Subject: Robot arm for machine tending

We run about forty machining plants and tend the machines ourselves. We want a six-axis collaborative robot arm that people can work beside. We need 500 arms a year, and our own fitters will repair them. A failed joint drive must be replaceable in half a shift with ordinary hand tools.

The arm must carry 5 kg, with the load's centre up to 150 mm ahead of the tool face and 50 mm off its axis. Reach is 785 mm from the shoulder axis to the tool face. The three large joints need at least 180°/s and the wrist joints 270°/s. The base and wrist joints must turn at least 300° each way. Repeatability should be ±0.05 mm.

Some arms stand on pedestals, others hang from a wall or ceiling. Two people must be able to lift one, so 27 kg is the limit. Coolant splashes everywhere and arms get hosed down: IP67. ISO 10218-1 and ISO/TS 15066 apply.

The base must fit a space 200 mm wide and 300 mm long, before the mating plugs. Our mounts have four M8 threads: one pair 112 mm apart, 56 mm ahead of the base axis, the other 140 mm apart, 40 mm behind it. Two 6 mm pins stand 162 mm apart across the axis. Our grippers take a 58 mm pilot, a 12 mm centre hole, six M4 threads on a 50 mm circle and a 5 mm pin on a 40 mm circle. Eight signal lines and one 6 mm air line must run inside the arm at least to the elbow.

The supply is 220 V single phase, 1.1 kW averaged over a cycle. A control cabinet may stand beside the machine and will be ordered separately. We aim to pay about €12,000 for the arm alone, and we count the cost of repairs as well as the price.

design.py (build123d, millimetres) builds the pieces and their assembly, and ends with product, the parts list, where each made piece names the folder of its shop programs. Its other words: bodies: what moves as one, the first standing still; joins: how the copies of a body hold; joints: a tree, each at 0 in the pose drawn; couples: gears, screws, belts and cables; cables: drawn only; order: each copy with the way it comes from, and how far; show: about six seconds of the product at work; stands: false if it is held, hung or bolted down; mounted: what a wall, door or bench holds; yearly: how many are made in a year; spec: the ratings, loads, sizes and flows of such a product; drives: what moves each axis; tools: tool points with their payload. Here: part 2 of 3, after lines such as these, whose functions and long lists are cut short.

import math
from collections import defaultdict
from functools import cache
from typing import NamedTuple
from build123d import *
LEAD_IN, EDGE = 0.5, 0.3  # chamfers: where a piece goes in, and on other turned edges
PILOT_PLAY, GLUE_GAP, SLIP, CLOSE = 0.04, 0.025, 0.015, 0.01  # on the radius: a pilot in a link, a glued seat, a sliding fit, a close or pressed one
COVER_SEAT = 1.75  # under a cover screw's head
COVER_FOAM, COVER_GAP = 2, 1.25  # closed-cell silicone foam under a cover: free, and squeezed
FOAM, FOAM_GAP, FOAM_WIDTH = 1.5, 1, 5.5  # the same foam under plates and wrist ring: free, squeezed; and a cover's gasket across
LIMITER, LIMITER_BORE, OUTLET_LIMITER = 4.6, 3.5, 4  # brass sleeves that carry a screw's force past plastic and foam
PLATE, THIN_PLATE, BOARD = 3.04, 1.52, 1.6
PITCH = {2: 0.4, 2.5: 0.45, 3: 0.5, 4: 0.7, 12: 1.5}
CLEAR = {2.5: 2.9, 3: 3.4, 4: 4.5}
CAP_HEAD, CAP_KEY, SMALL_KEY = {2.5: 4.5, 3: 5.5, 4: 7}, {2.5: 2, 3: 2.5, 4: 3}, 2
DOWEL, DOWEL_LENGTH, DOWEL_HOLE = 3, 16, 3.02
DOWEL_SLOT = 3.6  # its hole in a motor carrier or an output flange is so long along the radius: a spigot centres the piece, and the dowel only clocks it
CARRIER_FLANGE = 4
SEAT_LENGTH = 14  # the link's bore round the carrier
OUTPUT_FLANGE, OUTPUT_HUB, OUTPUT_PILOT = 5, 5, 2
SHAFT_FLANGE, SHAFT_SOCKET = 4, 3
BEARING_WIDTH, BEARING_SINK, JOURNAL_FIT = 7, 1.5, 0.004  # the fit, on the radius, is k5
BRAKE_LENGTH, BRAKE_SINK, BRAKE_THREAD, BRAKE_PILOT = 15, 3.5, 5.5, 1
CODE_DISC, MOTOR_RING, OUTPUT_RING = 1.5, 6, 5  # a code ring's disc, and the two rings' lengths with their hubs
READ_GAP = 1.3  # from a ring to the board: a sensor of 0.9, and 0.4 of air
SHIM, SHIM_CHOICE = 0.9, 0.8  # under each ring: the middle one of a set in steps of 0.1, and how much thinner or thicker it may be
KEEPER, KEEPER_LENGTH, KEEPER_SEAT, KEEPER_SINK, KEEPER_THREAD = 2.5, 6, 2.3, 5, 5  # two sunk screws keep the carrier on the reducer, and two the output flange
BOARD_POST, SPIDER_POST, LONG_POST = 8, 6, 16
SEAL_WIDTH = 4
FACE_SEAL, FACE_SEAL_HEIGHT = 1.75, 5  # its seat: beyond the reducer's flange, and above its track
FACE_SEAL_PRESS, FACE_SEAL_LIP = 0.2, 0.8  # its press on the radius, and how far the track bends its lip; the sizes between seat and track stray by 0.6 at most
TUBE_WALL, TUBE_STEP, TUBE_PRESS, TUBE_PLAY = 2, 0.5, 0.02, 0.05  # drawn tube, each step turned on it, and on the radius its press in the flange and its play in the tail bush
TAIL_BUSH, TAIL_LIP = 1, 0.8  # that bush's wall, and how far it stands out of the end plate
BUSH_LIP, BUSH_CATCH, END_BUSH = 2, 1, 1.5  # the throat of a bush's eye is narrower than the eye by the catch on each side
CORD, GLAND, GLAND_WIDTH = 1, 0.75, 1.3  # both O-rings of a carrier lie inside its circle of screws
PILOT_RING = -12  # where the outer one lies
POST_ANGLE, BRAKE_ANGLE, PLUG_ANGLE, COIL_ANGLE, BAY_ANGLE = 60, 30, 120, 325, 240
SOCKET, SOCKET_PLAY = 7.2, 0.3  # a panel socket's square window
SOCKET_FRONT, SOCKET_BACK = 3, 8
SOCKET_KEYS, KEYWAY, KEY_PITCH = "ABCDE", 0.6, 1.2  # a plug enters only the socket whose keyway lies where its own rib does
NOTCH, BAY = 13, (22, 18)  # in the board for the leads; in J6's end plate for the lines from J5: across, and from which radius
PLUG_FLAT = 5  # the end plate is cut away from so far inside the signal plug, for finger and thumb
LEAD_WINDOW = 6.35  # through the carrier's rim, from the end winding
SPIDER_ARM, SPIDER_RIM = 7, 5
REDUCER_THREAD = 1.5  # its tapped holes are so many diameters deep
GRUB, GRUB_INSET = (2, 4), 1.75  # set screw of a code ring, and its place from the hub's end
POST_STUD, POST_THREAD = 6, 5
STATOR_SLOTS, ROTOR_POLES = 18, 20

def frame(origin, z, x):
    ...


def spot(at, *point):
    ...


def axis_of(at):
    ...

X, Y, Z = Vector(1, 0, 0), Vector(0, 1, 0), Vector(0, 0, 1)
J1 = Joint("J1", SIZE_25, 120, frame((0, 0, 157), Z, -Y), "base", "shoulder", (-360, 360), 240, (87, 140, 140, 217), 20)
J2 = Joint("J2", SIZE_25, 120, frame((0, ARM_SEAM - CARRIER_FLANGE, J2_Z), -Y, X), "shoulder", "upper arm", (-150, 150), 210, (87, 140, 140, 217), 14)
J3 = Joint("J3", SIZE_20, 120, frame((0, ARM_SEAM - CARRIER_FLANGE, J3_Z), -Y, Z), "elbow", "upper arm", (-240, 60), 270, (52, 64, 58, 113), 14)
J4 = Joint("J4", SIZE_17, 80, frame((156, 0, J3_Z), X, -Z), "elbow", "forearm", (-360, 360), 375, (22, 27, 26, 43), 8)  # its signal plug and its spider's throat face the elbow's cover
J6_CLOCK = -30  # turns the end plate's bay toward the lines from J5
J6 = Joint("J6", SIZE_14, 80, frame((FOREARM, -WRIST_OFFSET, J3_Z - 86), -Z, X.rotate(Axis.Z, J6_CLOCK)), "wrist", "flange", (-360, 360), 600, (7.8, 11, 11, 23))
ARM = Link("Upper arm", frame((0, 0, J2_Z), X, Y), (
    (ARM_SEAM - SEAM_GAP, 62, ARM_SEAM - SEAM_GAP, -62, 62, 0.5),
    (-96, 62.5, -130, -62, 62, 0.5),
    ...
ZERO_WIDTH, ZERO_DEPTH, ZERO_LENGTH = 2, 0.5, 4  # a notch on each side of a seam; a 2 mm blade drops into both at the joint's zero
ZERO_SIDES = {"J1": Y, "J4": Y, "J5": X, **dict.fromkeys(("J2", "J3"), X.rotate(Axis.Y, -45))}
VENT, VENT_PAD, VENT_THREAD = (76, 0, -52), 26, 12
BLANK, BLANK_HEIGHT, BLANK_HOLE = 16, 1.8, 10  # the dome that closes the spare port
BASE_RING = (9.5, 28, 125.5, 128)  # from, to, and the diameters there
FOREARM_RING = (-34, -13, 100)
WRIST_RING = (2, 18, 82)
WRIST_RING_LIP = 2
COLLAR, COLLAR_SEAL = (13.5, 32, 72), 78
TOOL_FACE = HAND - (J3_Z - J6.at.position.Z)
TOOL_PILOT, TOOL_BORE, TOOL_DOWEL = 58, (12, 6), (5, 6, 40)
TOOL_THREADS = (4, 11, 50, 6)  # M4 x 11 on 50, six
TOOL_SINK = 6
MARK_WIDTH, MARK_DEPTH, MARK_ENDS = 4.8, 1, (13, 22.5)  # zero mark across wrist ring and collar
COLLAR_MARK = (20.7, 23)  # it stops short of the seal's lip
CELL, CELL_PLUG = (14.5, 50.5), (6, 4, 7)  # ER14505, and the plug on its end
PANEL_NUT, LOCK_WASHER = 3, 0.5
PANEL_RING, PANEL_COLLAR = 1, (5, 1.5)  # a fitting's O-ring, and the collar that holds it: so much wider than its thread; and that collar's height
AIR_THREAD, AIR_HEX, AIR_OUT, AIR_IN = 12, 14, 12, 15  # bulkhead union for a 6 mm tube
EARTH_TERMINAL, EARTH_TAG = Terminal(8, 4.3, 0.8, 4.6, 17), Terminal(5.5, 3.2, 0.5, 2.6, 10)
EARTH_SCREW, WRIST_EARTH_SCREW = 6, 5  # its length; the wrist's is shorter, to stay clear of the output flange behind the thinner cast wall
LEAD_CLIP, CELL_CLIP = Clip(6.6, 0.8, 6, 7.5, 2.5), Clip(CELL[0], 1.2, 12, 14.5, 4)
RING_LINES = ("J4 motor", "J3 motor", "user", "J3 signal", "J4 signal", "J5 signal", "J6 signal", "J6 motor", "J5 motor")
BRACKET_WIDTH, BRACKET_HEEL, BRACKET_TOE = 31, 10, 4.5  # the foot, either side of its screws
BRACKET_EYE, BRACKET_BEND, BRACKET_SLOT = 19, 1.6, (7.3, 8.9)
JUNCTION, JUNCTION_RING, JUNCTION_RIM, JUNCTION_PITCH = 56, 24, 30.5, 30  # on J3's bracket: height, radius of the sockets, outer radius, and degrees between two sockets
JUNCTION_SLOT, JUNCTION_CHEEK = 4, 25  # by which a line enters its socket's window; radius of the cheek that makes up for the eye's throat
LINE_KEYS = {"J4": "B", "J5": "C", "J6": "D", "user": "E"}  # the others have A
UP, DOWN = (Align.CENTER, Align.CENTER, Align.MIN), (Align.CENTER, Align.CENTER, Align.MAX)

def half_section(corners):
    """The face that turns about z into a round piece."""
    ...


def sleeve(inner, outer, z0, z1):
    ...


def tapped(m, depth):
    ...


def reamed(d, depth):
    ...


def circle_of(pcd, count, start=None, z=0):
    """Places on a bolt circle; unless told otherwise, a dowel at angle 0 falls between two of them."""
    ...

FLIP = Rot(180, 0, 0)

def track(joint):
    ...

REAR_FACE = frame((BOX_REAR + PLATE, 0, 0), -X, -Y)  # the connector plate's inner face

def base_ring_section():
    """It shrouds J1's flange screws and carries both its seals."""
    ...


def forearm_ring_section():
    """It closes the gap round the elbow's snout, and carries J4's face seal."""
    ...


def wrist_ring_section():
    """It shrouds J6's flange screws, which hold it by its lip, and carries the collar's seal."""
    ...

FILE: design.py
def tool_flange_section():
    (low, high, d), s, (bore, depth) = COLLAR, J6.size, TOOL_BORE
    return [(d / 2 - SLIP, low, LEAD_IN), (d / 2 - SLIP, high, EDGE), (TOOL_PILOT / 2 - CLOSE, high), (TOOL_PILOT / 2 - CLOSE, TOOL_FACE, LEAD_IN), (bore / 2, TOOL_FACE, LEAD_IN), (bore / 2, TOOL_FACE - depth), (0, TOOL_FACE - depth),
            (0, s.nose + 1), (s.hole / 2, s.nose + 1), (s.hole / 2, s.out + OUTPUT_FLANGE), (s.pilot / 2, s.out + OUTPUT_FLANGE), (s.pilot / 2, s.out, LEAD_IN), (d / 2 - 3, s.out), (d / 2 - 3, low)]


MARK_WAY = X.rotate(Axis.Z, 90 + J6_CLOCK)  # -y, as J6's cartridge lies


def zero_mark(d, ends):
    with BuildPart() as slot:
        with BuildSketch(Plane(MARK_WAY * (d / 2 - MARK_DEPTH), x_dir=Z, z_dir=MARK_WAY)):
            with Locations((sum(ends) / 2, 0)):
                SlotCenterToCenter(ends[1] - ends[0], MARK_WIDTH)
        extrude(amount=2 * MARK_DEPTH)
    return slot.part


def ring_groove(joint, ring):
    """Where a ring's groove begins; the blade keeps it in line with its link's zero notch while it is bonded."""
    (_, high, d, *_), side = ring, Plane(joint.at).to_local_coords(joint.at.position + ZERO_SIDES[joint.name])
    return frame(side * d / 2 + Z * high, Z, side)


def grooved_ring(section, joint, ring):
    with BuildPart() as part:
        revolve(half_section(section), Axis.Z)
        with Locations(ring_groove(joint, ring) * Pos(-ZERO_DEPTH, 0, 1)):
            Box(4, ZERO_WIDTH, ring[1] - ring[0] + 2, align=(Align.MIN, Align.CENTER, Align.MAX), mode=Mode.SUBTRACT)
    return part.part


def make_base_ring():
    return grooved_ring(base_ring_section(), J1, BASE_RING)


def make_forearm_ring():
    return grooved_ring(forearm_ring_section(), J4, FOREARM_RING)


def make_wrist_ring():
    _, thick, pcd, count, m, _ = J6.size.flange
    with BuildPart() as ring:
        revolve(half_section(wrist_ring_section()), Axis.Z)
        with Locations(*circle_of(pcd, count, z=thick)):
            Cylinder(CLEAR[m] / 2, WRIST_RING_LIP, align=UP, mode=Mode.SUBTRACT)
        add(zero_mark(WRIST_RING[2], MARK_ENDS), mode=Mode.SUBTRACT)
    return ring.part


def make_wrist_ring_gasket():
    with BuildPart() as gasket:
        with BuildSketch():
            Circle(WRIST_RING[2] / 2)
            Circle(J6.size.flange[0] / 2 + 0.4, mode=Mode.SUBTRACT)
        extrude(amount=FOAM)
    return gasket.part


def make_tool_flange():
    s, (m, depth, pcd, count) = J6.size, TOOL_THREADS
    with BuildPart() as flange:
        revolve(half_section(tool_flange_section()), Axis.Z)
        with Locations(*circle_of(s.output[2], s.output[3], z=TOOL_FACE)):
            CounterBoreHole(CLEAR[s.output[4]] / 2, TOOL_SINK / 2, TOOL_FACE - s.heads, TOOL_FACE - s.out - 2)
        with Locations(*circle_of(pcd, count, z=TOOL_FACE)):
            add(tapped(m, depth), mode=Mode.SUBTRACT)
        with Locations((-TOOL_DOWEL[2] / 2, 0, TOOL_FACE)):
            add(reamed(*TOOL_DOWEL[:2]), mode=Mode.SUBTRACT)
        with Locations(Pos(s.output[2] / 2, 0, s.out + OUTPUT_FLANGE) * FLIP):
            add(reamed(DOWEL_HOLE, 6), mode=Mode.SUBTRACT)
        add(zero_mark(COLLAR[2], COLLAR_MARK), mode=Mode.SUBTRACT)
    return flange.part


# ================================================================ made pieces of a cartridge
def keeper_places(pcd, z):
    """On a bolt circle, between its screws and square to its dowel."""
    return circle_of(pcd, 2, 90, z)


def carrier_section(s):
    flange, barrel, body, stator, seat = s.flange[0] / 2, s.carrier / 2, s.body[0] / 2 + SLIP, s.motor[0] / 2 + GLUE_GAP, s.bearing[1] / 2 + CLOSE
    pilot, pilot_end, floor, half = barrel - PILOT_PLAY, -CARRIER_FLANGE - SEAT_LENGTH, -s.body[1] - 1, GLAND_WIDTH / 2
    return [(flange, 0, EDGE), (flange, -CARRIER_FLANGE, EDGE), (pilot, -CARRIER_FLANGE),
            (pilot, PILOT_RING + half), (barrel - GLAND, PILOT_RING + half), (barrel - GLAND, PILOT_RING - half), (pilot, PILOT_RING - half),
            (pilot, pilot_end), (barrel - 0.2, pilot_end - 1), (barrel - 0.2, s.rear, LEAD_IN), (seat, s.rear, LEAD_IN), (seat, s.end_wall), (stator - 1, s.end_wall), (stator - 1, s.stack_foot),
            (stator, s.stack_foot), (stator, floor, LEAD_IN), (body, floor), (body, -GLAND, 0.1), (s.body[0] / 2 + GLAND_WIDTH, -GLAND), (s.body[0] / 2 + GLAND_WIDTH, 0, 0.1)]


def make_motor_carrier(s):
    _, _, pcd, count, m, _ = s.flange
    with BuildPart() as carrier:
        revolve(half_section(carrier_section(s)), Axis.Z)
        with Locations(*circle_of(pcd, count)):
            Hole(CLEAR[m] / 2, CARRIER_FLANGE)
        with BuildSketch():
            with Locations((pcd / 2, 0)):
                SlotOverall(DOWEL_SLOT, DOWEL_HOLE)
        extrude(amount=-CARRIER_FLANGE, mode=Mode.SUBTRACT)
        with Locations(*keeper_places(pcd, 0)):
            Hole(KEEPER / 2, CARRIER_FLANGE)
        with Locations(*[at * FLIP for at in circle_of(s.brake_pcd, 3, BRAKE_ANGLE, s.rear)]):
            add(tapped(3, BRAKE_THREAD), mode=Mode.SUBTRACT)
        with BuildSketch(Plane.XY.offset(s.rear)):
            SlotCenterPoint((s.carrier / 2, 0), (s.window + LEAD_WINDOW / 2, 0), LEAD_WINDOW)
        extrude(amount=s.stack_foot - 2 - s.rear, mode=Mode.SUBTRACT)
    return carrier.part


def shaft_section(s):
    end, socket, _, _, bore = s.input
    rotor, journal, last = s.motor[4] / 2, s.bearing[0] / 2, s.shaft_end
    return [(rotor + 1.5, end + SHAFT_SOCKET, EDGE), (rotor + 1.5, s.stack_top), (rotor - SLIP, s.stack_top), (rotor - SLIP, s.end_wall, EDGE), (journal + JOURNAL_FIT, s.end_wall), (journal + JOURNAL_FIT, s.rear + 0.5),
            (journal - 0.1, s.rear), (journal - 0.1, last, EDGE),
            (s.hollow / 2, last), (s.hollow / 2, end - SHAFT_FLANGE), (bore / 2, end - SHAFT_FLANGE), (bore / 2, end), (socket / 2 + CLOSE, end), (socket / 2 + CLOSE, end + SHAFT_SOCKET, EDGE)]


def make_rotor_shaft(s):
    with BuildPart() as shaft:
        revolve(half_section(shaft_section(s)), Axis.Z)
        with Locations(*circle_of(s.input[2], 6, 0, s.input[0])):
            Hole(CLEAR[3] / 2, SHAFT_FLANGE)
        with Locations((0, s.flats / 2 + 2, s.rear), (0, -s.flats / 2 - 2, s.rear)):  # they drive the brake's hub and the code ring
            Box(s.flats, 4, BRAKE_LENGTH + BOARD_POST, align=DOWN, mode=Mode.SUBTRACT)
    return shaft.part


def output_flange_section(s):
    pilot, spigot, tube, shaft, face = s.pilot / 2 - PILOT_PLAY, s.output[1] / 2 + CLOSE, s.tube / 2, s.input[3] / 2 + 1, s.out + OUTPUT_FLANGE
    return [(pilot, s.out - OUTPUT_PILOT, EDGE), (pilot, face, LEAD_IN), (s.hub, face), (s.hub, s.nose, LEAD_IN), (s.mouth, s.nose, LEAD_IN), (s.mouth, s.tube_stop),
            (tube, s.tube_stop), (tube, s.out + 1.5, LEAD_IN), (shaft, s.out + 1.5), (shaft, s.out), (spigot, s.out), (spigot, s.out - OUTPUT_PILOT, EDGE)]


def make_output_flange(s):
    _, _, pcd, count, m, _ = s.output
    with BuildPart() as flange:
        revolve(half_section(output_flange_section(s)), Axis.Z)
        with Locations(*circle_of(pcd, count, z=s.out + OUTPUT_FLANGE)):
            Hole(CLEAR[m] / 2, OUTPUT_FLANGE)
        with BuildSketch(Plane.XY.offset(s.out)):
            with Locations((pcd / 2, 0)):
                SlotOverall(DOWEL_SLOT, DOWEL_HOLE)
        extrude(amount=OUTPUT_FLANGE, mode=Mode.SUBTRACT)
        with Locations(*keeper_places(pcd, s.out + OUTPUT_FLANGE)):
            CounterBoreHole(CLEAR[KEEPER] / 2, KEEPER_SINK / 2, OUTPUT_FLANGE - KEEPER_SEAT, OUTPUT_FLANGE)
    return flange.part


def tube_section(s):
    pressed, drawn, seat, journal = s.tube / 2 + TUBE_PRESS, s.tube / 2 + TUBE_STEP, s.tube / 2 - SLIP, s.tail_seat - TUBE_PLAY
    shoulder, seat_end = s.ring_stop, s.ring_stop - SHIM - OUTPUT_RING + 0.5
    return [(s.way, s.tube_stop), (pressed, s.tube_stop, EDGE), (pressed, s.out + 0.5), (drawn, s.out + 0.5), (drawn, shoulder),
            (seat, shoulder), (seat, seat_end, 0.2), (journal, seat_end), (journal, s.tube_end, 0.2), (s.way, s.tube_end, LEAD_IN)]


def make_cable_tube(s):
    """It shields the harness from the spinning input, and turns the output's code ring: pressed into the flange in front, and borne by the end plate behind."""
    with BuildPart() as tube:
        revolve(half_section(tube_section(s)), Axis.Z)
        with Locations((s.tail_seat, 0, s.ring_stop)):  # flat for the code ring
            Box(2, s.tube, 2 * OUTPUT_RING, align=(Align.MIN, Align.CENTER, Align.MAX), mode=Mode.SUBTRACT)
    return tube.part


def make_end_plate(s):
    """It guards the encoder, and holds the tube's tail bush and the motor's socket."""
    board = s.board
    with BuildPart() as plate:
        with BuildSketch():
            Circle(s.carrier / 2 - 0.3)
            Rectangle(s.carrier, SOCKET + 8, align=(Align.MIN, Align.CENTER), mode=Mode.INTERSECT)
            Circle(board.d / 2)
            Circle(s.tail_seat + TAIL_BUSH, mode=Mode.SUBTRACT)
            with Locations(*circle_of(board.posts, 3, POST_ANGLE)):
                Circle(CLEAR[2.5] / 2, mode=Mode.SUBTRACT)
            with Locations(Rot(0, 0, PLUG_ANGLE) * Pos(board.plugs - PLUG_FLAT, 0)):
                Rectangle(board.d, board.d, align=(Align.MIN, Align.CENTER), mode=Mode.SUBTRACT)
            if s is J6.size:
                with Locations(Rot(0, 0, BAY_ANGLE) * Pos(BAY[1], 0)):
                    RectangleRounded(20, BAY[0], 3, align=(Align.MIN, Align.CENTER), mode=Mode.SUBTRACT)
            with Locations((s.socket, 0)):
                Rectangle(SOCKET, SOCKET, mode=Mode.SUBTRACT)
        extrude(amount=THIN_PLATE)
    return plate.part


def open_eye(bore):
    """The eye for a harness bush. Plugs pass it while it is empty; the bush is then laid round the bundle and pushed in through the throat, which opens toward +x."""
    eye = bore / 2 + BUSH_LIP
    with BuildSketch() as cut:
        Circle(eye)
        Rectangle(3 * eye, 2 * (eye - BUSH_CATCH), align=(Align.MIN, Align.CENTER))
    return cut.sketch


def make_harness_spider(joint):
    """It holds the harness bush behind the tube's mouth, so that the bundle stays clear of that turning edge."""
    eye = joint.bush / 2 + BUSH_LIP
    with BuildPart() as spider:
        with BuildSketch():
            Circle(eye + SPIDER_RIM)
            for post in circle_of(joint.size.board.posts, 3, POST_ANGLE):
                SlotCenterPoint(post.position / 2, post.position, SPIDER_ARM)
            add(open_eye(joint.bush), rotation=PLUG_ANGLE, mode=Mode.SUBTRACT)
            with Locations(*circle_of(joint.size.board.posts, 3, POST_ANGLE)):
                Circle(CLEAR[2.5] / 2, mode=Mode.SUBTRACT)
        extrude(amount=THIN_PLATE)
    return spider.part


def make_encoder_board(board):
    with BuildPart() as card:
        with BuildSketch():
            Circle(board.d / 2)
            Circle(board.bore / 2, mode=Mode.SUBTRACT)
            with Locations((board.notch + 10, 0)):
                RectangleRounded(20, NOTCH, 1, mode=Mode.SUBTRACT)
            with Locations(*circle_of(board.posts, 3, POST_ANGLE)):
                Circle(1.35, mode=Mode.SUBTRACT)
        extrude(amount=BOARD)
    return card.part


# The junction's sockets stand in a horseshoe that opens toward the bush, in the order in which their lines lie round the air tube.
JUNCTION_PLACES = {line: Rot(0, 0, JUNCTION_PITCH * (k if k < len(RING_LINES) / 2 else k - len(RING_LINES))) * Pos(JUNCTION_RING, 0, 0) for k, line in enumerate(RING_LINES)}


def bracket_upright(junction):
    """From the end of the bend on; x is the height above the foot."""
    start, top = BRACKET_BEND + THIN_PLATE, JUNCTION if junction else BRACKET_EYE
    with BuildSketch() as upright:
        with Locations((start, 0)):
            Rectangle(top - start, BRACKET_WIDTH, align=(Align.MIN, Align.CENTER))
        with Locations((top, 0)):
            Circle(JUNCTION_RIM if junction else BRACKET_WIDTH / 2)
        if junction:
            with BuildSketch():
                with Locations((BRACKET_EYE, 0)):
                    Circle(JUNCTION_CHEEK)
                with Locations((start + 2 * THIN_PLATE, 0)):
                    Rectangle(top, top, align=(Align.MIN, Align.MIN), mode=Mode.INTERSECT)
            with Locations((top, 0)):
                Circle(AIR_THREAD / 2 + 0.2, mode=Mode.SUBTRACT)
                with Locations(*JUNCTION_PLACES.values()):
                    Rectangle(SOCKET, SOCKET, mode=Mode.SUBTRACT)
                    Rectangle(JUNCTION_RIM - JUNCTION_RING + 1, JUNCTION_SLOT, align=(Align.MIN, Align.CENTER), mode=Mode.SUBTRACT)
        with Locations((BRACKET_EYE, 0)):
            add(open_eye(J2.bush), rotation=-90 * junction, mode=Mode.SUBTRACT)
    return upright.sketch


def bracket_slots():
    with BuildSketch() as slots:
        with Locations(*[(0, side * sum(BRACKET_SLOT) / 2) for side in (1, -1)]):
            SlotCenterToCenter(BRACKET_SLOT[1] - BRACKET_SLOT[0], CLEAR[4], rotation=90)
    return slots.sketch


def make_harness_bracket(junction=False):
    """Its foot lies under two output screws; its upright holds a bush round the harness and, at J3, the sockets that part the loom."""
    outer, top = BRACKET_HEEL + THIN_PLATE, BRACKET_EYE - J2.bush / 2 - BUSH_LIP - 1
    with BuildPart() as bracket:
        with BuildSketch(Plane.XZ):
            Polygon((-BRACKET_TOE, 0), (outer, 0), (outer, top), (BRACKET_HEEL, top), (BRACKET_HEEL, THIN_PLATE), (-BRACKET_TOE, THIN_PLATE), align=None)
            fillet(vertices().sort_by_distance((BRACKET_HEEL, THIN_PLATE))[0], BRACKET_BEND)
            fillet(vertices().sort_by_distance((outer, 0))[0], BRACKET_BEND + THIN_PLATE)
        extrude(amount=BRACKET_WIDTH / 2, both=True)
        extrude(frame((outer, 0, 0), -X, Z) * bracket_upright(junction), THIN_PLATE, -X)
        extrude(bracket_slots(), THIN_PLATE, Z, mode=Mode.SUBTRACT)
    return bracket.part


# ================================================================ bought pieces of a cartridge
def make_reducer_housing(s):
    """Circular spline and the outer ring of the crossed roller bearing."""
    (d, thick, pcd, count, m, _), (body, depth) = s.flange, s.body
    r, top = body / 2, s.out - OUTPUT_PILOT - 0.5  # the output stands proud enough to centre a flange
    with BuildPart() as case:
        revolve(half_section([(s.input[3] / 2 + 0.45, -depth), (r, -depth, 0.8), (r, 0), (d / 2, 0), (d / 2, thick), (r, thick), (r, top, 0.5),
                              (s.output[1] / 2 + 0.45, top), (s.output[1] / 2 + 0.45, 2), (s.input[3] / 2 + 0.45, 2)]), Axis.Z)
        with Locations(*circle_of(pcd, count, z=thick)):
            Hole(m / 2 + 0.25, thick)
        with Locations((pcd / 2, 0, thick)):
            Hole(DOWEL / 2, thick)
        with Locations(*keeper_places(pcd, thick)):
            CounterBoreHole(CLEAR[KEEPER] / 2, KEEPER_SINK / 2, thick - KEEPER_SEAT, thick)
    return case.part


def make_reducer_output(s):
    """Flexspline's boss and the inner ring of the crossed roller bearing."""
    # The rollers, which carry the driven link along and across the axis, and the teeth aren't drawn
    out, d, pcd, count, m, _ = s.output
    with BuildPart() as disc:
        revolve(half_section([(s.input[3] / 2 + 0.45, 2.3), (d / 2, 2.3), (d / 2, out, 0.5), (s.input[3] / 2 + 2.5, out), (s.input[3] / 2 + 2.5, out - 1), (s.input[3] / 2 + 0.45, out - 1)]), Axis.Z)
        with Locations(*circle_of(pcd, count, z=out)):
            Hole(m / 2, REDUCER_THREAD * m)
        with Locations((pcd / 2, 0, out)):
            Hole(DOWEL / 2, DOWEL_LENGTH - 2 * OUTPUT_FLANGE)
        with Locations(*keeper_places(pcd, out)):
            Hole(KEEPER / 2, KEEPER_THREAD)
    return disc.part


def make_reducer_input(s):
    """The wave generator's hollow shaft."""
    end, d, pcd, shaft, bore = s.input
    with BuildPart() as part:
        revolve(half_section([(bore / 2, end), (d / 2, end, 0.3), (d / 2, -s.body[1] - 0.4), (shaft / 2, -s.body[1] - 0.4), (shaft / 2, s.out + 1, 0.5), (bore / 2, s.out + 1)]), Axis.Z)
        with Locations(*circle_of(pcd, 6, 0, end)):
            Cylinder(1.5, REDUCER_THREAD * 3, align=UP, mode=Mode.SUBTRACT)
    return part.part


def stator_slots(s):
    d, _, _, gap, _ = s.motor
    with BuildSketch() as slots:
        with PolarLocations(gap / 2 + 1, STATOR_SLOTS):
            Rectangle((d - gap) / 2 - 3.5, gap / 12, align=(Align.MIN, Align.CENTER))
    return slots.sketch


def make_stator(s):
    d, stack, _, gap, _ = s.motor
    with BuildPart() as stator:
        revolve(half_section([(gap / 2, 0), (d / 2, 0, 0.3), (d / 2, stack, 0.3), (gap / 2, stack)]), Axis.Z)
        extrude(stator_slots(s), stack, mode=Mode.SUBTRACT)
        with PolarLocations(gap / 2, STATOR_SLOTS):
            Box(2.4, 1.2, stack, align=UP, mode=Mode.SUBTRACT)
    return stator.part


def make_windings(s):
    d, stack, coil, gap, _ = s.motor
    inner, outer = gap / 2 + 0.7, d / 2 - 1.8
    with BuildPart() as windings:
        extrude(stator_slots(s), stack)
        for face, end in ((0, -coil), (stack, stack + coil)):
            revolve(half_section([(inner, face), (outer, face), (outer, end, 1), (inner, end, 1)]), Axis.Z)
            with Locations(*circle_of(inner + outer, STATOR_SLOTS, 0, end)):
                Box(outer - inner + 2, 1, 1.5 * coil, mode=Mode.SUBTRACT)
    return windings.part


def make_rotor(s):
    _, stack, _, gap, bore = s.motor
    with BuildPart() as rotor:
        revolve(half_section([(bore / 2, 0, 0.3), (gap / 2 - 0.6, 0), (gap / 2 - 0.6, stack), (bore / 2, stack, 0.3)]), Axis.Z)
        with PolarLocations(gap / 2 - 0.6, ROTOR_POLES):  # between the magnets
            Box(2, 0.8, stack, align=UP, mode=Mode.SUBTRACT)
    return rotor.part


def make_bearing_ring(s, outer):
    bore, d = s.bearing
    pitch, ball = (bore + d) / 4, (d - bore) / 4
    r0, r1 = (pitch + 0.1, d / 2) if outer else (bore / 2, pitch - 0.3 * ball)
    with BuildPart() as ring:
        revolve(half_section([(r0, 0, 0.3), (r1, 0, 0.3), (r1, BEARING_WIDTH, 0.3), (r0, BEARING_WIDTH, 0.3)]), Axis.Z)
    return ring.part


def make_brake(s):
    """Friction plate, armature and coil with its springs; z = 0 is the face that lies on the carrier, and a pilot enters the bearing's seat."""
    bore, pilot, r, slot = s.bearing[0] / 2 + 3.5, s.bearing[1] / 2 - CLOSE, s.brake / 2, s.brake / 2 - 7
    with BuildPart() as brake:
        revolve(half_section([(bore, BRAKE_PILOT), (pilot, BRAKE_PILOT, 0.1), (pilot, 0), (r, 0), (r, -2), (r - 0.6, -2), (r - 0.6, -7), (r, -7), (r, -BRAKE_LENGTH),
                              (bore, -BRAKE_LENGTH), (bore, -4.4), (slot, -4.4), (slot, -2), (bore, -2)]), Axis.Z)
        with Locations(*[at * FLIP for at in circle_of(s.brake_pcd, 3, BRAKE_ANGLE, -BRAKE_LENGTH)]):
            CounterBoreHole(CLEAR[3] / 2, 3, BRAKE_SINK, BRAKE_LENGTH)
        with Locations(*circle_of(s.board.posts, 3, POST_ANGLE, -BRAKE_LENGTH)):
            Cylinder(1.25, POST_STUD + 1, align=UP, mode=Mode.SUBTRACT)
        with Locations((s.lead + 3, 0)):
            Box(10, LEAD_WINDOW + 1, BRAKE_LENGTH, align=DOWN, mode=Mode.SUBTRACT)  # the motor's leads pass here
    return brake.part


def make_brake_disc(s):
    hub, disc = s.bearing[0] / 2 + 3, s.brake / 2 - 7.4
    with BuildPart() as rotor:
        revolve(half_section([(0, -0.5), (hub, -0.5), (hub, -2.2), (disc, -2.2), (disc, -4.2), (hub, -4.2), (hub, -11), (0, -11)]), Axis.Z)
        with BuildSketch():
            Circle(s.bearing[0] / 2 - 0.07)
            Rectangle(s.brake, s.flats + 0.06, mode=Mode.INTERSECT)
        extrude(amount=-BRAKE_LENGTH, mode=Mode.SUBTRACT)
    return rotor.part


def grub_place(r, length):
    """Where the tapped hole of a code ring of that length crosses that radius."""
    return frame((r, 0, length - GRUB_INSET), X, Y)


def code_ring_blank(disc, hub, length):
    """A steel disc and hub; the magnetised tracks lie on z = 0."""
    with BuildPart() as ring:
        Cylinder(disc / 2, CODE_DISC, align=UP)
        Cylinder(hub / 2, length, align=UP)
        with Locations(grub_place(hub / 2, length)):
            Cylinder(GRUB[0] / 2, hub / 2, align=DOWN, mode=Mode.SUBTRACT)
    return ring.part


def make_motor_code_ring(s):
    """A cup that stops on the shim at the shaft's end and takes its two flats."""
    with BuildPart() as ring:
        add(code_ring_blank(s.board.disc, s.motor_hub, MOTOR_RING))
        Cylinder(s.board.bore / 2, MOTOR_RING, align=UP, mode=Mode.SUBTRACT)
        with BuildSketch(Plane.XY.offset(CODE_DISC)):
            Circle(s.bearing[0] / 2 - 0.1 + SLIP)
            Rectangle(s.flats + 4 * SLIP, s.brake, mode=Mode.INTERSECT)
        extrude(amount=MOTOR_RING, mode=Mode.SUBTRACT)
    return ring.part


def make_output_code_ring(s):
    """It stops on the shim at the tube's shoulder and takes its flat."""
    with BuildPart() as ring:
        add(code_ring_blank(s.board.disc, s.output_hub, OUTPUT_RING))
        with BuildSketch():
            Circle(s.tube / 2)
            with Locations((s.tail_seat + 2 * SLIP, 0)):
                Rectangle(2, s.tube, align=(Align.MIN, Align.CENTER), mode=Mode.SUBTRACT)
        extrude(amount=OUTPUT_RING, mode=Mode.SUBTRACT)
    return ring.part


def make_shim(bore, outside):
    with BuildPart() as shim:
        with BuildSketch():
            Circle(outside / 2)
            Circle(bore / 2, mode=Mode.SUBTRACT)
        extrude(amount=SHIM)
    return shim.part


def make_tail_bush(s):
    """Slit plain bearing that clips into the end plate, which lies from z = 0 up."""
    r, hole, top = s.tail_seat, s.tail_seat + TAIL_BUSH, THIN_PLATE + TAIL_LIP
    with BuildPart() as bush:
        revolve(half_section([(r, -TAIL_LIP), (hole + 1.5, -TAIL_LIP), (hole + 1.5, 0), (hole, 0), (hole, THIN_PLATE + 0.05), (hole + 0.35, THIN_PLATE + 0.05), (hole - 0.2, top), (r, top, EDGE)]), Axis.Z)
        with Locations((r, 0)):
            Box(8, 2.5, 8, mode=Mode.SUBTRACT)
    return bush.part


def make_o_ring(bore, cord):
    with BuildPart() as ring:
        Torus((bore + cord) / 2, cord / 2)
    return ring.part

def make_lip_seal(shaft, bore):
    r, h, w = shaft / 2, (bore - shaft) / 2, SEAL_WIDTH
    with BuildPart() as seal:
        revolve(half_section([(r + a * h, b * w) for a, b in ((1, 0), (1, 1), (0.35, 1), (-0.03, 0.3), (0.2, 0.1), (0.5, 0.7), (0.7, 0.7), (0.7, 0))]), Axis.Z)
    return seal.part


def make_face_seal(flange):
    """Its rubber-covered steel case is pressed into the turning link, round the reducer's flange. The lip is drawn as it sits, bent outward by the track at z = 0; free, it reaches 0.8 below that."""
    r, back, top = flange / 2, FACE_SEAL + FACE_SEAL_PRESS, FACE_SEAL_HEIGHT
    with BuildPart() as seal:
        revolve(half_section([(r + 0.35, top), (r + back, top, EDGE), (r + back, 2), (r + 0.9, 2), (r + 0.9, 1.5), (r + 1.6, 0.8), (r + 2.7, 0.2), (r + 2.45, -0.15), (r + 1.3, 0.45), (r + 0.35, 1.4)]), Axis.Z)
    return seal.part


def make_harness_bush(bore):
    """Split rubber bush; the sheet lies from z = 0 up."""
    r, top = bore / 2, THIN_PLATE + BUSH_LIP
    with BuildPart() as bush:
        revolve(half_section([(r, -BUSH_LIP, 0.6), (r + 2 * BUSH_LIP, -BUSH_LIP, 1), (r + 2 * BUSH_LIP, 0), (r + BUSH_LIP, 0), (r + BUSH_LIP, THIN_PLATE), (r + 2 * BUSH_LIP, THIN_PLATE), (r + 2 * BUSH_LIP, top, 1), (r, top, 0.6)]), Axis.Z)
    return bush.part


def make_end_bush(s):
    """Push-on guard that lines the tube's mouth; z = 0 is the end of the output flange's hub."""
    bore, skirt, liner = s.way, 0.975 * s.hub, s.tube_stop - s.nose + 0.1
    with BuildPart() as bush:
        revolve(half_section([(bore, liner), (s.mouth, liner), (s.mouth, 0), (skirt, 0), (skirt, -4, 0.6), (s.hub + 1.2, -4), (s.hub + 1.2, END_BUSH, 0.6), (bore, END_BUSH, 1)]), Axis.Z)
    return bush.part


def make_panel_socket(key):
    """Keyed housing with its plug and hood; two sprung ears catch behind the sheet, which lies from z = 0 up."""
    deep = wide = SOCKET - SOCKET_PLAY
    with BuildPart() as socket:
        with Locations((0, 0, -SOCKET_BACK)):
            Box(deep, wide, SOCKET_BACK + THIN_PLATE + SOCKET_FRONT, align=UP)
        Box(deep, wide + 3, 1.2, align=DOWN)
        with BuildSketch(Plane.YZ):
            for side in (1, -1):
                Polygon(*[(side * y, THIN_PLATE + z) for y, z in ((wide / 2 - 0.1, 0.15), (SOCKET / 2 + 0.7, 0.15), (wide / 2 - 0.1, 2.8))][::side], align=None)
        extrude(amount=1.5, both=True)
        with Locations((-deep / 2, 0, -3)):
            Box(2, 3, SOCKET_BACK - 3, align=DOWN)  # latch
        with Locations((deep / 2, KEY_PITCH * (SOCKET_KEYS.index(key) - len(SOCKET_KEYS) // 2), -3)):
            Box(2 * KEYWAY, KEYWAY, SOCKET_BACK, align=DOWN, mode=Mode.SUBTRACT)
        with Locations((0, 0, -4)):
            Box(deep, wide, 0.4, mode=Mode.SUBTRACT)
            Box(deep - 1, wide - 1, 0.4)
    return socket.part


def make_clip(c):
    with BuildPart() as clip:
        with BuildSketch():
            Circle(c.width / 2)
            Rectangle(c.reach, c.width, align=(Align.MIN, Align.CENTER))
            Circle(CLEAR[c.screw] / 2, mode=Mode.SUBTRACT)
        extrude(amount=2 * c.wall)
        with Locations(c.eye):
            Cylinder(c.bore / 2 + c.wall - 0.05, c.width)
            Cylinder(c.bore / 2, c.width, mode=Mode.SUBTRACT)
    return clip.part


# ================================================================ other bought pieces
def make_screw(kind, m, length):
    head = {"ISO4762": [(m / 2, 0), (CAP_HEAD[m] / 2, 0), (CAP_HEAD[m] / 2, m, 0.1 * m), (0, m)],
            "ISO7380": [(m / 2, 0), (0.95 * m, 0), (0.95 * m, 0.1 * m), (0.7 * m, 0.4 * m), (0.4 * m, 0.55 * m), (0, 0.55 * m)],
            "ISO10642": [(m / 2, -0.62 * m), (1.12 * m, 0), (0, 0)]}[kind]
    with BuildPart() as screw:
        revolve(half_section([(0, -length), (m / 2, -length, 0.12 * m), *head]), Axis.Z)
        with BuildSketch(Plane.XY.offset(head[-1][1])):
            RegularPolygon((CAP_KEY[m] if kind == "ISO4762" else SMALL_KEY) / 2, 6, major_radius=False)
        extrude(amount=-0.4 * m, mode=Mode.SUBTRACT)
    return screw.part


def make_set_screw():
    m, length = GRUB
    with BuildPart() as screw:
        revolve(half_section([(0, -length), (m / 2, -length, 0.12 * m), (m / 2, 0), (0, 0)]), Axis.Z)
        with BuildSketch():
            RegularPolygon(0.45, 6, major_radius=False)
        extrude(amount=-1.5, mode=Mode.SUBTRACT)
    return screw.part


def make_limiter(length):
    with BuildPart() as bush:
        revolve(half_section([(LIMITER_BORE / 2, 0), (LIMITER / 2 + 0.02, 0, 0.2), (LIMITER / 2 + 0.02, length), (LIMITER_BORE / 2, length)]), Axis.Z)
    return bush.part


def make_dowel():
    with BuildPart() as pin:
        revolve(half_section([(0, 0), (DOWEL / 2, 0, 0.3), (DOWEL / 2, DOWEL_LENGTH, 0.3), (0, DOWEL_LENGTH)]), Axis.Z)
    return pin.part


def make_nut(m, flats, height):
    with BuildPart() as nut:
        with BuildSketch():
            RegularPolygon(flats / 2, 6, major_radius=False)
            Circle(m / 2, mode=Mode.SUBTRACT)
        extrude(amount=height)
    return nut.part


def make_standoff(length):
    with BuildPart() as post:
        with BuildSketch():
            RegularPolygon(2.5, 6, major_radius=False, rotation=30)
        extrude(amount=length)
        Cylinder(1.25, POST_STUD, align=DOWN)
        with Locations((0, 0, length)):
            Hole(1.25, POST_THREAD)
    return post.part


def make_stud():
    with BuildPart() as stud:
        revolve(half_section([(0, 0), (2, 0), (2, 12, 0.45), (0, 12)]), Axis.Z)
    return stud.part


def make_encoder_battery():
    with BuildPart() as cell:
        Cylinder(CELL[0] / 2, CELL[1])
        chamfer(cell.edges().filter_by(GeomType.CIRCLE), LEAD_IN)
        with Locations((0, 0, CELL[1] / 2)):
            Box(*CELL_PLUG, align=UP)
    return cell.part


def make_ring_terminal(t):
    with BuildPart() as terminal:
        with BuildSketch():
            Circle(t.ring / 2)
            Rectangle(t.length - 2, 0.8 * t.barrel, align=(Align.MIN, Align.CENTER))
            Circle(t.hole / 2, mode=Mode.SUBTRACT)
        extrude(amount=t.thick)
        with Locations(frame(t.end, X, Y)):
            Cylinder(t.barrel / 2, t.length - t.ring / 2 - 2, align=DOWN)
    return terminal.part


def make_lock_washer():
    with BuildPart() as washer:
        with BuildSketch():
            Circle(4)
            Circle(2.15, mode=Mode.SUBTRACT)
            with PolarLocations(4, 8):
                Rectangle(2, 1, mode=Mode.SUBTRACT)
        extrude(amount=LOCK_WASHER)
    return washer.part


def insert_key(c):
    return Pos(0, c.insert / 2, -c.tail) * Box(2, 1.6, c.tail, align=UP, mode=Mode.PRIVATE)


def sealing_collar(thread):
    """Under a fitting's hexagon; and the groove in it for the O-ring."""
    (wider, height), ring = PANEL_COLLAR, thread + PANEL_RING
    return sleeve(thread, thread + wider, 0, height), sleeve(ring, ring + 2 * GLAND_WIDTH, 0, GLAND)


def make_connector_shell(c):
    """Panel receptacle; z = 0 is the panel's outer face."""
    (flange, seat), (barrel, height), (collar, groove) = c.flange, c.barrel, sealing_collar(c.thread)
    with BuildPart() as body:
        revolve(half_section([(c.insert / 2, -c.tail), (c.thread / 2, -c.tail, 0.8), (c.thread / 2, 0), (barrel / 2, 0), (barrel / 2, height, 0.5), (barrel / 2 - 1.5, height), (barrel / 2 - 1.5, seat), (c.insert / 2, seat)]), Axis.Z)
        for low, high in ((0, seat), *c.rings):
            with BuildSketch(Plane.XY.offset(low)):
                RegularPolygon(flange / 2, 6, rotation=30)
                Circle(barrel / 2 - 1, mode=Mode.SUBTRACT)
            extrude(amount=high - low)
        with Locations((0, barrel / 2 - 1.5, seat)):
            Box(2, 1.6, height - seat - 1, align=UP)  # key for the plug
        add(insert_key(c))
        add(collar)
        add(groove, mode=Mode.SUBTRACT)
    return body.part


def make_connector_insert(c):
    with BuildPart() as insert:
        with Locations((0, 0, -c.tail)):
            Cylinder(c.insert / 2, c.tail + c.barrel[1] - 3, align=UP)
        with Locations(*[at for r, count in c.pins for at in circle_of(2 * r, count, z=c.barrel[1] - 3)]):
            Hole(c.contact / 2, 4)
        add(insert_key(c), mode=Mode.SUBTRACT)
    return insert.part


def make_air_union():
    collar, groove = sealing_collar(AIR_THREAD)
    with BuildPart() as union:
        revolve(half_section([(3.05, -AIR_IN), (AIR_THREAD / 2, -AIR_IN, 0.6), (AIR_THREAD / 2, AIR_OUT - 3.5, 0.6), (4, AIR_OUT - 3.5), (4, AIR_OUT - 1.5), (5.5, AIR_OUT - 1.5), (5.5, AIR_OUT), (3.05, AIR_OUT),
                              (3.05, 0), (2.2, 0), (2.2, -3), (3.05, -3)]), Axis.Z)
        add(make_nut(AIR_THREAD - 1, AIR_HEX, 5))
        add(collar)
        add(groove, mode=Mode.SUBTRACT)
    return union.part


def make_vent_plug():
    with BuildPart() as plug:
        with BuildSketch(Plane.XZ):
            with BuildLine():
                Polyline((0, 3.4), (0, -6), (VENT_THREAD / 2, -6), (VENT_THREAD / 2, 0), (11.5, 0), (11.5, 0.6))
                RadiusArc((11.5, 0.6), (0, 3.4), -25.1)
            make_face()
        revolve(axis=Axis.Z)
        with BuildSketch(Plane.XY.offset(3.4)):
            RegularPolygon(2.5, 6, major_radius=False)
        extrude(amount=-3, mode=Mode.SUBTRACT)
    return plug.part


def make_blanking_plug():
    with BuildPart() as plug:
        revolve(half_section([(0, -PLATE), (BLANK_HOLE / 2 + 0.15, -PLATE, EDGE), (BLANK_HOLE / 2 + 0.15, 0), (BLANK / 2, 0), (BLANK / 2, BLANK_HEIGHT), (0, BLANK_HEIGHT)]), Axis.Z)
        fillet(plug.edges().group_by(Axis.Z)[-1].filter_by(GeomType.CIRCLE), 0.8 * BLANK_HEIGHT)
    return plug.part


# ================================================================ where every copy lies, and when it goes in
PIECES, PLACES, BODIES, JOINS, DRIVES, COUPLES = {}, defaultdict(list), {"base": []}, [], [], []
WHITE, RED = "#ececec", "#b3231e"
CAST, BAR, SHEET, STAINLESS = "aluminium A356", "aluminium 6061-T6", "aluminium 5052-H32", "stainless steel 304"


def xyz(v):
    return [round(c, 3) + 0 for c in Vector(v)]


def made(kind, material, finish):
    PIECES[kind] = {"folder": kind.lower().replace(" ", "_"), "material": material, "finish": finish}
    return kind


def bought(kind, name, material, finish, grams, **more):
    PIECES[kind] = {"bought": name, "material": material, "finish": finish, "grams": grams, **more}
    return kind


def standard(name, what, finish="blackened steel", **more):
    kind = f"{what} {name.split()[1]}"
    PIECES[kind] = {"bought": name, "finish": finish, **more}
    return kind


def cap_screw(m, length):
    return standard(f"ISO4762 M{m}x{length}", "Cap screw")


def o_ring(bore, cord):
    return standard(f"ORING {bore:g}x{cord:g}", "O-ring", "black rubber", material="rubber NBR")


def pilot_ring(s):
    """The carrier's face ring once more, stretched by 3 to 5% so that it clings in its groove."""
    return bought(f"Pilot O-ring {s.size}", f"O-ring {s.body[0]} x {CORD}, nbr, stretched to {s.carrier - 2 * GLAND:g}", "rubber NBR", "black rubber", round(s.carrier / 300, 1))


def threads(places, m, depth, male=False, pitch=None):
    """Threads that run from each place along its -z."""
    return [{"male": male, "d": m, "pitch": pitch or PITCH[m], "from": xyz(at.position), "to": xyz(spot(at, 0, 0, -depth))} for at in places]


def put(kind, body, *places):
    """Enters copies of a piece, and gives their names."""
    names = [f"{kind}-{len(PLACES[kind]) + k + 1}" for k in range(len(places))]
    PLACES[kind] += places
    BODIES.setdefault(body, []).extend(names)
    return names


def copies(kind, shape):
    return [at * shape for at in PLACES[kind]]


def step(names, way=None, travel=40):
    return {"put": names, "from": xyz(way), "travel": travel} if way else {"put": names}


def group(name, steps, way, travel):
    """What is built aside and then put in as one."""
    return [{"group": name, "steps": steps}, step([f"@{name}"], way, travel)]


def join(first, second, how):
    JOINS.extend([one, second[0], how] for one in first)


def screwed(kind, body, places, travel=30):
    return step(put(kind, body, *places), axis_of(places[0]), travel)


WIRING = []  # the steps that wait until the looms are threaded


def harness_bush(bore, body, at, sheet, throat):
    """The bundle is taped up to this bore, here alone, and so gripped; the tape isn't drawn"""
    bush = put(bought(f"Harness bush {bore:g}", f"split rubber grommet for a {bore + 2 * BUSH_LIP:g} mm hole, bore {bore:g}, 1.5 mm panel", "rubber NBR", "black rubber", round(bore / 12, 1)), body, at)
    join(bush, sheet, "snap")
    WIRING.append(step(bush, axis_of(at * frame((0, 0, 0), X.rotate(Axis.Z, throat), Z)), bore + 3 * BUSH_LIP + SPIDER_RIM))


def lip_seal(shaft, bore, body, at, seat, way):
    seal = put(bought(f"Lip seal {shaft}", f"slim rotary shaft seal {shaft} x {bore} x {SEAL_WIDTH}, nbr", "rubber NBR", "black rubber", round(shaft / 14, 1)), body, at)
    join(seal, seat, "press")
    return step(seal, way, 60)


def face_seal(joint, body, seat):
    d = joint.size.flange[0]
    kind = bought(f"Face seal {d}", f"slim axial lip seal for a {d + 2 * FACE_SEAL:g} bore, {FACE_SEAL_HEIGHT + FACE_SEAL_LIP:g} high free and {FACE_SEAL_HEIGHT} fitted, nbr with a slide coat, on a steel case", "rubber NBR", "black rubber", round(d / 18, 1))
    seal = put(kind, body, joint.at * Pos(0, 0, track(joint)))
    join(seal, seat, "press")
    return step(seal, -axis_of(joint.at), 20)


def limiters(length, body, places, seat):
    kind = bought(f"Limiter {length:g}", f"knurled compression limiter for M3, {LIMITER_BORE} x {LIMITER} x {length:g}, brass", "brass", "brass", round(0.06 * length, 2))
    sleeves = put(kind, body, *places)
    join(sleeves, seat, "press")  # in a cover they are set warm
    return step(sleeves, axis_of(places[0]), 30)


def code_ring(kind, board, bore, flat, hub, length, body, at, way):
    """The field of such fine poles dies away within 2 mm, so the other ring's sensor gets 0.3% of it at most."""
    (m, grub), pairs = GRUB, board.pole_pairs
    name = f"nonius encoder disc, axial tracks of {pairs} and {pairs - 1} pole pairs, on a tapped hub with flats, {bore:g} x {max(board.disc, hub):g} x {length}"
    grams = 0.0061 * (CODE_DISC * (max(board.disc, hub) ** 2 - min(bore, board.bore) ** 2) + (length - CODE_DISC) * (hub ** 2 - bore ** 2))
    ring = put(bought(kind, name, "stainless steel 430 with a ferrite layer", "dark grey steel", round(grams), threads=threads([grub_place(hub / 2, length)], m, hub / 2 - flat)), body, at)
    return [step(ring, way), screwed(standard(f"ISO4026 M{m}x{grub}", "Set screw"), body, [at * grub_place(flat + grub, length)], 20)]


def shim(kind, sizes, body, at, way):
    """Chosen with a depth gauge, from its seat to the sensor's face or to the board's standoffs, so that the ring runs 0.4 +- 0.1 from its sensor."""
    bore, outside = sizes
    name = f"shim ring {bore:g} x {outside:g} x {SHIM}, stainless, one of a set from {SHIM - SHIM_CHOICE:.1f} to {SHIM + SHIM_CHOICE:.1f} in steps of 0.1"
    return step(put(bought(kind, name, STAINLESS, "stainless steel", round(0.0062 * SHIM * (outside ** 2 - bore ** 2), 1)), body, at), way)


def standoff(length):
    return bought(f"Standoff {length}", f"male-female hexagon standoff M2.5 x {length} + {POST_STUD}, 5 across flats, brass", "brass", "brass", round(0.19 * length, 2),
                  threads=threads([Pos(0, 0, 0)], 2.5, POST_STUD, True) + threads([Pos(0, 0, length)], 2.5, POST_THREAD))


def panel_socket(line):
    """Motor and signal sockets don't mate, and no two of one kind at the junction have the same key."""
    key = LINE_KEYS.get(line.split()[0], "A")
    ways, finish, grams = ("2 x 2 ways, 3 mm pitch, 600 V 5 A", "white", 1.5) if "motor" in line else ("2 x 5 ways, 1.25 mm pitch, 50 V 2 A", "blue" if line == "user" else "black", 1)
    kind = f"{line.split()[-1].capitalize()} socket" + f" {key}" * (key in "BCD")
    return bought(kind, f"panel socket with latching plug and strain-relief hood, key {key}, {ways}", "PA6 V0", f"{finish} plastic", grams)


# A drive whose own two lines come twisting out of the joint before it has a clip for them: on which post, and which way it points.
CLIPS = {"J2": (2, 0), "J5": (0, POST_ANGLE + 90), "J6": (2, 112)}


def clip_place(joint):
    s, (post, angle) = joint.size, CLIPS[joint.name]
    top = s.spider_rear - BOARD_POST if joint.bush else s.plate_rear - LONG_POST
    return joint.at * frame(circle_of(s.board.posts, 3, POST_ANGLE, top)[post].position, -Z, X.rotate(Axis.Z, angle))


def harness_grips(joint):
    """What follows a drive's end plate: the empty spider, the clip, and their screws."""
    s, body, rear, steps = joint.size, joint.holder, -axis_of(joint.at), []
    posts = lambda z: [joint.at * place * FLIP for place in circle_of(s.board.posts, 3, POST_ANGLE, z)]
    heads = posts(s.spider_rear if joint.bush else s.plate_rear)
    if joint.bush:
        at = joint.at * Pos(0, 0, s.spider_rear)
        spider = put(made(f"Harness spider {joint.bush}", SHEET, "aluminium"), body, at)
        steps += [screwed(standoff(SPIDER_POST), body, posts(s.plate_rear)), step(spider, rear, 30)]
        harness_bush(joint.bush, body, at, spider, PLUG_ANGLE)
    if joint.name in CLIPS:
        post, at = CLIPS[joint.name][0], clip_place(joint)
        clip = bought("Lead clip", f"lined P-clip for {LEAD_CLIP.bore} mm that latches by hand, for an M2.5 screw", "PA6", "black plastic", 0.5)
        steps += [screwed(standoff(BOARD_POST if joint.bush else LONG_POST), body, [heads[post]]), step(put(clip, body, at), rear)]
        heads[post] = at * Pos(0, 0, 2 * LEAD_CLIP.wall)
    return [*steps, screwed(cap_screw(2.5, 6), body, heads)]


# By size: grams of the reducer's three parts, of stack, windings and rotor, of brake and disc; N m of motor and brake; the rpm up to which the motor gives that torque.
DATA_SHEETS = {25: ((1478, 420, 150), (275, 200, 118), (345, 35), 1.9, 2.5, 4800), 20: ((993, 276, 85), (120, 103, 42), (245, 25), 0.75, 1.2, 5400),
               17: ((730, 200, 70), (85, 70, 28), (180, 20), 0.5, 0.8, 5000), 14: ((502, 142, 55), (42, 40, 15), (125, 15), 0.25, 0.4, 8000)}


def cartridge(joint):
    """A joint's drive: built on the bench, pushed into its link and screwed down."""
    s, n, at, fixed, driven, spinning = joint.size, joint.size.size, joint.at, joint.holder, joint.driven, f"{joint.name} rotor"
    (_, thick, pcd, count, m, length), (out, _, out_pcd, out_count, out_m, _), board = s.flange, s.output, s.board
    gear_grams, motor_grams, brake_grams, motor_torque, brake_torque, rpm = DATA_SHEETS[n]
    nominal, average, rated, peak = joint.torque
    front, rear = axis_of(at), -axis_of(at)
    high = lambda z, x=0: at * Pos(x, 0, z)
    behind = lambda *circle: [at * place * FLIP for place in circle_of(*circle)]
    keepers = lambda body, circle, face: screwed(cap_screw(KEEPER, KEEPER_LENGTH), body, [at * place for place in keeper_places(circle, face + KEEPER_SEAT)])

    name, kind = f"strain wave reducer, hollow {'high-torque ' * (n >= 20)}unit {n}, {joint.ratio} to 1, {nominal} N m at 2000 rpm, {average} average, {peak} peak, bore {s.input[4]}, ordered with two dowel holes and four for M{KEEPER}", f"Reducer {n}x{joint.ratio}"
    case = put(bought(f"{kind} housing", name, "alloy steel", "grey steel", gear_grams[0]), fixed, at)
    output = put(bought(f"{kind} output", name, "bearing steel", "bright steel", gear_grams[1],
                        threads=threads(circle_of(out_pcd, out_count, z=out), out_m, REDUCER_THREAD * out_m) + threads(keeper_places(out_pcd, out), KEEPER, KEEPER_THREAD)), driven, at)
    wave = put(bought(f"{kind} input", name, "alloy steel", "bright steel", gear_grams[2], threads=threads([p * FLIP for p in circle_of(s.input[2], 6, 0, s.input[0])], 3, REDUCER_THREAD * 3)), spinning, at)
    name = f"frameless torque motor {s.motor[0]} x {s.motor[1]}, bore {s.motor[4]}, {motor_torque} N m to {rpm} rpm, {round(motor_torque * rpm * math.pi / 30, -1):g} W, wound for 310 V, with thermal switch"
    stator = put(bought(f"Stator {n}", name, "laminated silicon steel", "steel", motor_grams[0]), fixed, high(s.stack_foot))
    windings = put(bought(f"Windings {n}", name, "copper, potted", "copper", motor_grams[1]), fixed, high(s.stack_foot))
    rotor = put(bought(f"Rotor {n}", name, "steel ring with neodymium magnets", "nickel", motor_grams[2]), spinning, high(s.stack_foot))
    name = f"thin section ball bearing {s.bearing[0]} x {s.bearing[1]} x {BEARING_WIDTH}, radial, sealed"
    outer = put(bought(f"Bearing {n} outer ring", name, "bearing steel", "ground steel", round(0.45 * s.bearing[1])), fixed, high(s.rear + BEARING_SINK))
    inner = put(bought(f"Bearing {n} inner ring", name, "bearing steel", "ground steel", round(0.41 * s.bearing[0])), spinning, high(s.rear + BEARING_SINK))
    name = f"thin hollow-shaft spring-applied brake {brake_torque} N m, 24 V 6 W, bore {s.bearing[0]}, {s.brake} x {BRAKE_LENGTH}"
    brake = put(bought(f"Brake {n}", name, "mild steel S235", "zinc steel", brake_grams[0], threads=threads([p * FLIP for p in circle_of(board.posts, 3, POST_ANGLE, -BRAKE_LENGTH)], 2.5, POST_STUD + 1)), fixed, high(s.rear))
    disc = put(bought(f"Brake disc {n}", name, "aluminium hub and disc with linings", "black linings", brake_grams[1]), spinning, high(s.rear))
    motor_ring = code_ring(f"Motor code ring {n}", board, s.bearing[0], s.flats / 2, s.motor_hub, MOTOR_RING, spinning, high(s.board_front + READ_GAP) * Rot(0, 0, 90), rear)
    motor_shim = shim(f"Motor shim {n}", s.motor_shim, spinning, high(s.shaft_end) * FLIP, rear)
    output_ring = code_ring(f"Output code ring {n}", board, s.tube, s.tail_seat, s.output_hub, OUTPUT_RING, driven, high(s.board_rear - READ_GAP) * FLIP, rear)
    output_shim = shim(f"Output shim {n}", s.output_shim, driven, high(s.ring_stop) * FLIP, rear)
    socket = put(panel_socket(f"{joint.name} motor"), fixed, high(s.plate_rear, s.socket))
    tail_bush = put(bought(f"Tail bush {n}", f"slit clip-in polymer plain bearing, bore {2 * s.tail_seat:g}, for 1.5 mm sheet", "acetal (POM)", "dark grey plastic", round(s.tube / 50, 1), flexible=True), fixed, high(s.plate_rear))
    dowel = standard(f"ISO2338 {DOWEL}x{DOWEL_LENGTH}", "Dowel", "bright steel")
    case_dowel, output_dowel = put(dowel, fixed, high(-CARRIER_FLANGE - 5, pcd / 2)), put(dowel, driven, high(out + 2 * OUTPUT_FLANGE - DOWEL_LENGTH, out_pcd / 2))

    carrier = put(made(f"Motor carrier {n}", BAR, "aluminium"), fixed, at)
    shaft = put(made(f"Rotor shaft {n}", "alloy steel 42CrMo4", "bright steel"), spinning, at)
    flange = put(made(f"Output flange {n}", BAR, "aluminium"), driven, at)
    tube = put(made(f"Cable tube {n}", BAR, "black anodised"), driven, at)
    plate = put(made(f"End plate {n}", SHEET, "aluminium"), fixed, high(s.plate_rear))
    card = put(made(f"Encoder board {board.name}", "FR4", "green"), fixed, high(s.board_front) * FLIP)

    for first, second in ((stator, carrier), (rotor, shaft)):
        join(first, second, "glue")
    for first, second in ((inner, shaft), (tube, flange), (case_dowel, case), (output_dowel, output)):  # the reducer locates the rotor, so the bearing's outer ring floats in its bore
        join(first, second, "press")
    join(socket + tail_bush, plate, "snap")
    reversed_joint = joint is J3  # its motor rides on the moving link
    DRIVES.append({"joint": joint.name, "by": stator + rotor, "rated": rated, "peak": peak, "speed": joint.speed, "brake": True})
    COUPLES.append({"follows": spinning, "drive": joint.name, "ratio": joint.ratio if reversed_joint else -joint.ratio, "between": wave + (case if reversed_joint else output), "unit": True})

    bench = [step(case + output + wave), step(put(o_ring(s.body[0], CORD), fixed, high(-GLAND / 2)), rear), step(case_dowel + output_dowel, front),
             step(shaft, rear), screwed(cap_screw(3, 8), spinning, behind(s.input[2], 6, 0, s.input[0] - SHAFT_FLANGE), 70), step(rotor, rear, 70),
             *group(f"{joint.name} motor", [step(carrier), step(stator + windings, front, 80), step(put(pilot_ring(s), fixed, high(PILOT_RING)), rear, 70)], rear, 100), keepers(fixed, pcd, 0),
             step(outer + inner, rear), step(brake + disc, rear), screwed(cap_screw(3, 16), fixed, behind(s.brake_pcd, 3, BRAKE_ANGLE, s.brake_rear + BRAKE_SINK)),
             screwed(standoff(BOARD_POST), fixed, behind(board.posts, 3, POST_ANGLE, s.brake_rear)), motor_shim, *motor_ring,
             step(card, rear), screwed(standoff(BOARD_POST), fixed, behind(board.posts, 3, POST_ANGLE, s.board_rear)),
             *group(f"{joint.name} output", [step(flange), step(tube, rear)], front, 150), keepers(driven, out_pcd, out), output_shim, *output_ring,
             *group(f"{joint.name} end plate", [step(plate), step(socket + tail_bush, rear, 15)], rear, 30), *harness_grips(joint)]
    if joint is not J6:
        guard = put(bought(f"End bush {n}", f"push-on end bush for a {s.tube + 6} mm tube, bore {2 * s.way:g}", "rubber NBR", "black rubber", round(s.tube / 25, 1)), driven, high(s.nose))
        join(guard, flange, "press")
        bench.append(step(guard, front))
    steps = group(f"{joint.name} drive", bench, front, 160)
    if joint is J6:
        ring = put(made("Wrist ring", BAR, f"{RED} anodised"), fixed, at)
        steps += [gasket("Wrist ring gasket", "foam", fixed, high(WRIST_RING[0] - FOAM_GAP)), step(ring, front)]
    steps.append(screwed(cap_screw(m, length), fixed, [at * place for place in circle_of(pcd, count, z=thick + (WRIST_RING_LIP if joint is J6 else 0))], 45))
    if joint is J6:
        steps.append(lip_seal(COLLAR[2], COLLAR_SEAL, fixed, high(WRIST_RING[1]) * FLIP, ring, front))
    return steps


def bracket_place(joint):
    """A bracket stands above its joint's axis."""
    _, _, pcd, count, *_ = joint.size.output
    return frame(spot(joint.at, 0, 0, joint.size.heads) + Z * pcd / 2 * math.cos(math.pi / count), axis_of(joint.at), Z)


JUNCTION_FACE = bracket_place(J3) * frame((BRACKET_HEEL + THIN_PLATE, 0, JUNCTION), -X, Z)  # its upper face, looking down
JUNCTION_SOCKETS = {line: JUNCTION_FACE * place * Rot(0, 0, 180) for line, place in JUNCTION_PLACES.items()}  # latches outward


def harness_bracket(joint):
    at, body = bracket_place(joint), joint.driven
    bracket = put(made("Junction bracket" if joint is J3 else "Harness bracket", STAINLESS, "stainless steel"), body, at)
    harness_bush(joint.bush, body, at * frame((BRACKET_HEEL + THIN_PLATE, 0, BRACKET_EYE), -X, Z), bracket, -90 * (joint is J3))
    if joint is J3:  # its sockets are the ends of the lower loom
        sockets = [name for line, place in JUNCTION_SOCKETS.items() for name in put(panel_socket(line), body, place)]
        join(sockets, bracket, "snap")
        WIRING.append(step(sockets, Z, 15))
    return [step(bracket, axis_of(at), 110)]


def output_screws(joint):
    """They clamp the driven link to the reducer; in the upper arm the two uppermost hold a harness bracket."""
    s, (_, _, pcd, count, m, length) = joint.size, joint.size.output
    places, steps = circle_of(pcd, count, z=s.heads), []
    if joint in ARM.rides:
        under = sorted(range(count), key=lambda k: (joint.at * places[k]).position.Z)[-2:]
        places, steps = [place * Pos(0, 0, THIN_PLATE * (k in under)) for k, place in enumerate(places)], harness_bracket(joint)
    kind = cap_screw(m, length) if joint is not J6 else bought(  # J6's are the only ones that come from outside
        f"Sealing screw M{m}x{length}", f"self-sealing socket cap screw M{m} x {length}, O-ring under the head, A2", "stainless steel 304", "stainless steel", 1.4, threads=threads([Pos(0, 0, 0)], m, length, True))
    steps.append(screwed(kind, joint.driven, [joint.at * place for place in places], 220))
    return steps + (air_union(joint.driven, JUNCTION_FACE * FLIP, THIN_PLATE) if joint is J3 else [])  # the junction's union would stand in the driver's way


def earthed(body, at, travel=10):
    """The tag's teeth bite the bare casting; its screw holds nothing else, and takes no thread locker."""
    tag = bought("Earth tag", "crimp ring terminal M3 with lock teeth, 0.5-1.5 mm2", "copper, tinned", "tin", 0.3)
    length = WRIST_EARTH_SCREW if body == "wrist" else EARTH_SCREW
    return [step(put(tag, body, at), axis_of(at), travel), screwed(standard(f"ISO4762 M3x{length}", "Earth screw", "zinc steel"), body, [at * Pos(0, 0, EARTH_TAG.thick)], 150)]


def bonded(at, fastener):
    """An earth terminal in the base, on a toothed washer that bites the bare metal; no thread locker here either."""
    return [step(put(bought("Lock washer", "toothed lock washer DIN 6797 A 4.3", "spring steel", "zinc steel", 0.1), "base", at), axis_of(at), 15),
            step(put(bought("Earth terminal", "crimp ring terminal M4, 1.5-2.5 mm2", "copper, tinned", "tin", 0.8), "base", at * Pos(0, 0, LOCK_WASHER)), axis_of(at), 15),
            screwed(fastener, "base", [at * Pos(0, 0, LOCK_WASHER + EARTH_TERMINAL.thick)])]


def casting(link):
    return put(made(link.name, CAST, f"{WHITE} paint"), link.name.lower(), link.at)


def sealed_link(link, ring=None):
    """A link with the ring and seals of the joints that it rides on: a face seal shuts each seam, and a lip seal behind it keeps the reducer's grease in."""
    body, seat = link.name.lower(), casting(link)
    steps = [step(seat)]
    for joint in link.rides:
        s, way = joint.size, -axis_of(joint.at)
        if ring:
            band = put(made(ring, BAR, f"{RED} anodised"), body, joint.at)
            join(band, seat, "glue")
            steps.append(step(band, way))
        steps.append(lip_seal(s.body[0], s.body[0] + 2 * SEAL_WIDTH, body, joint.at * Pos(0, 0, s.seal_z), band if joint is J1 else seat, way))
        steps.append(face_seal(joint, body, band if ring else seat))
    return steps


def gasket(kind, material, body, at):
    return step(put(made(kind, material, f"{WHITE} rubber"), body, at), axis_of(at))


def cover(link, seam):
    body, at = link.name.lower(), link.at * seam.plane.location
    dome = put(made(f"{seam.name} cover", "PC-ABS V0", f"{WHITE} plastic"), body, at * Pos(0, 0, COVER_GAP))
    feet, height = [at * Pos(*where) for where in seam.spots], COVER_GAP + COVER_SEAT
    return [gasket(f"{seam.name} gasket", "foam", body, at), *group(f"{seam.name} cover", [step(dome), limiters(height, body, feet, dome)], axis_of(at), 80),
            screwed(standard("ISO7380 M3x8", "Button screw", "stainless steel"), body, [foot * Pos(0, 0, height) for foot in feet], 50)]


def panel_nut(m, pitch, flats, body, at, panel=PLATE):
    kind = bought(f"Panel nut M{m}", f"thin panel nut M{m}x{pitch:g}, hexagon {flats}, {PANEL_NUT} thick, brass", "brass, nickel plated", "nickel", round(m * m / 90, 1), threads=threads([Pos(0, 0, PANEL_NUT)], m, PANEL_NUT, pitch=pitch))
    return screwed(kind, body, [at * Pos(0, 0, -panel) * FLIP])


def panel_ring(thread, body, at):
    return step(put(o_ring(thread + PANEL_RING, CORD), body, at * Pos(0, 0, GLAND / 2)), axis_of(at), 10)


def connector(kind, name, c, grams, body, at):
    parts = put(bought(f"{kind} shell", name, "aluminium, nickel plated", "nickel", grams, threads=threads([Pos(0, 0, 0)], c.thread, c.tail, True, 1.5)), body, at)
    parts += put(bought(f"{kind} insert", name, "PA6 V0", "black plastic", round(grams / 1.5)), body, at)
    return [panel_ring(c.thread, body, at), step(parts, axis_of(at)), panel_nut(c.thread, 1.5, c.nut, body, at)]


def air_union(body, at, panel=PLATE):
    kind = bought("Air union", "push-in bulkhead union for 6 mm tube, M12x1, with face seal, 10 bar", "brass, nickel plated", "nickel", 19, threads=threads([Pos(0, 0, 0)], AIR_THREAD, AIR_IN, True, 1))
    return [panel_ring(AIR_THREAD, body, at), step(put(kind, body, at), axis_of(at)), panel_nut(AIR_THREAD, 1, AIR_HEX, body, at, panel)]


REAR = REAR_FACE * Pos(0, 0, PLATE)  # outer faces of the two plates
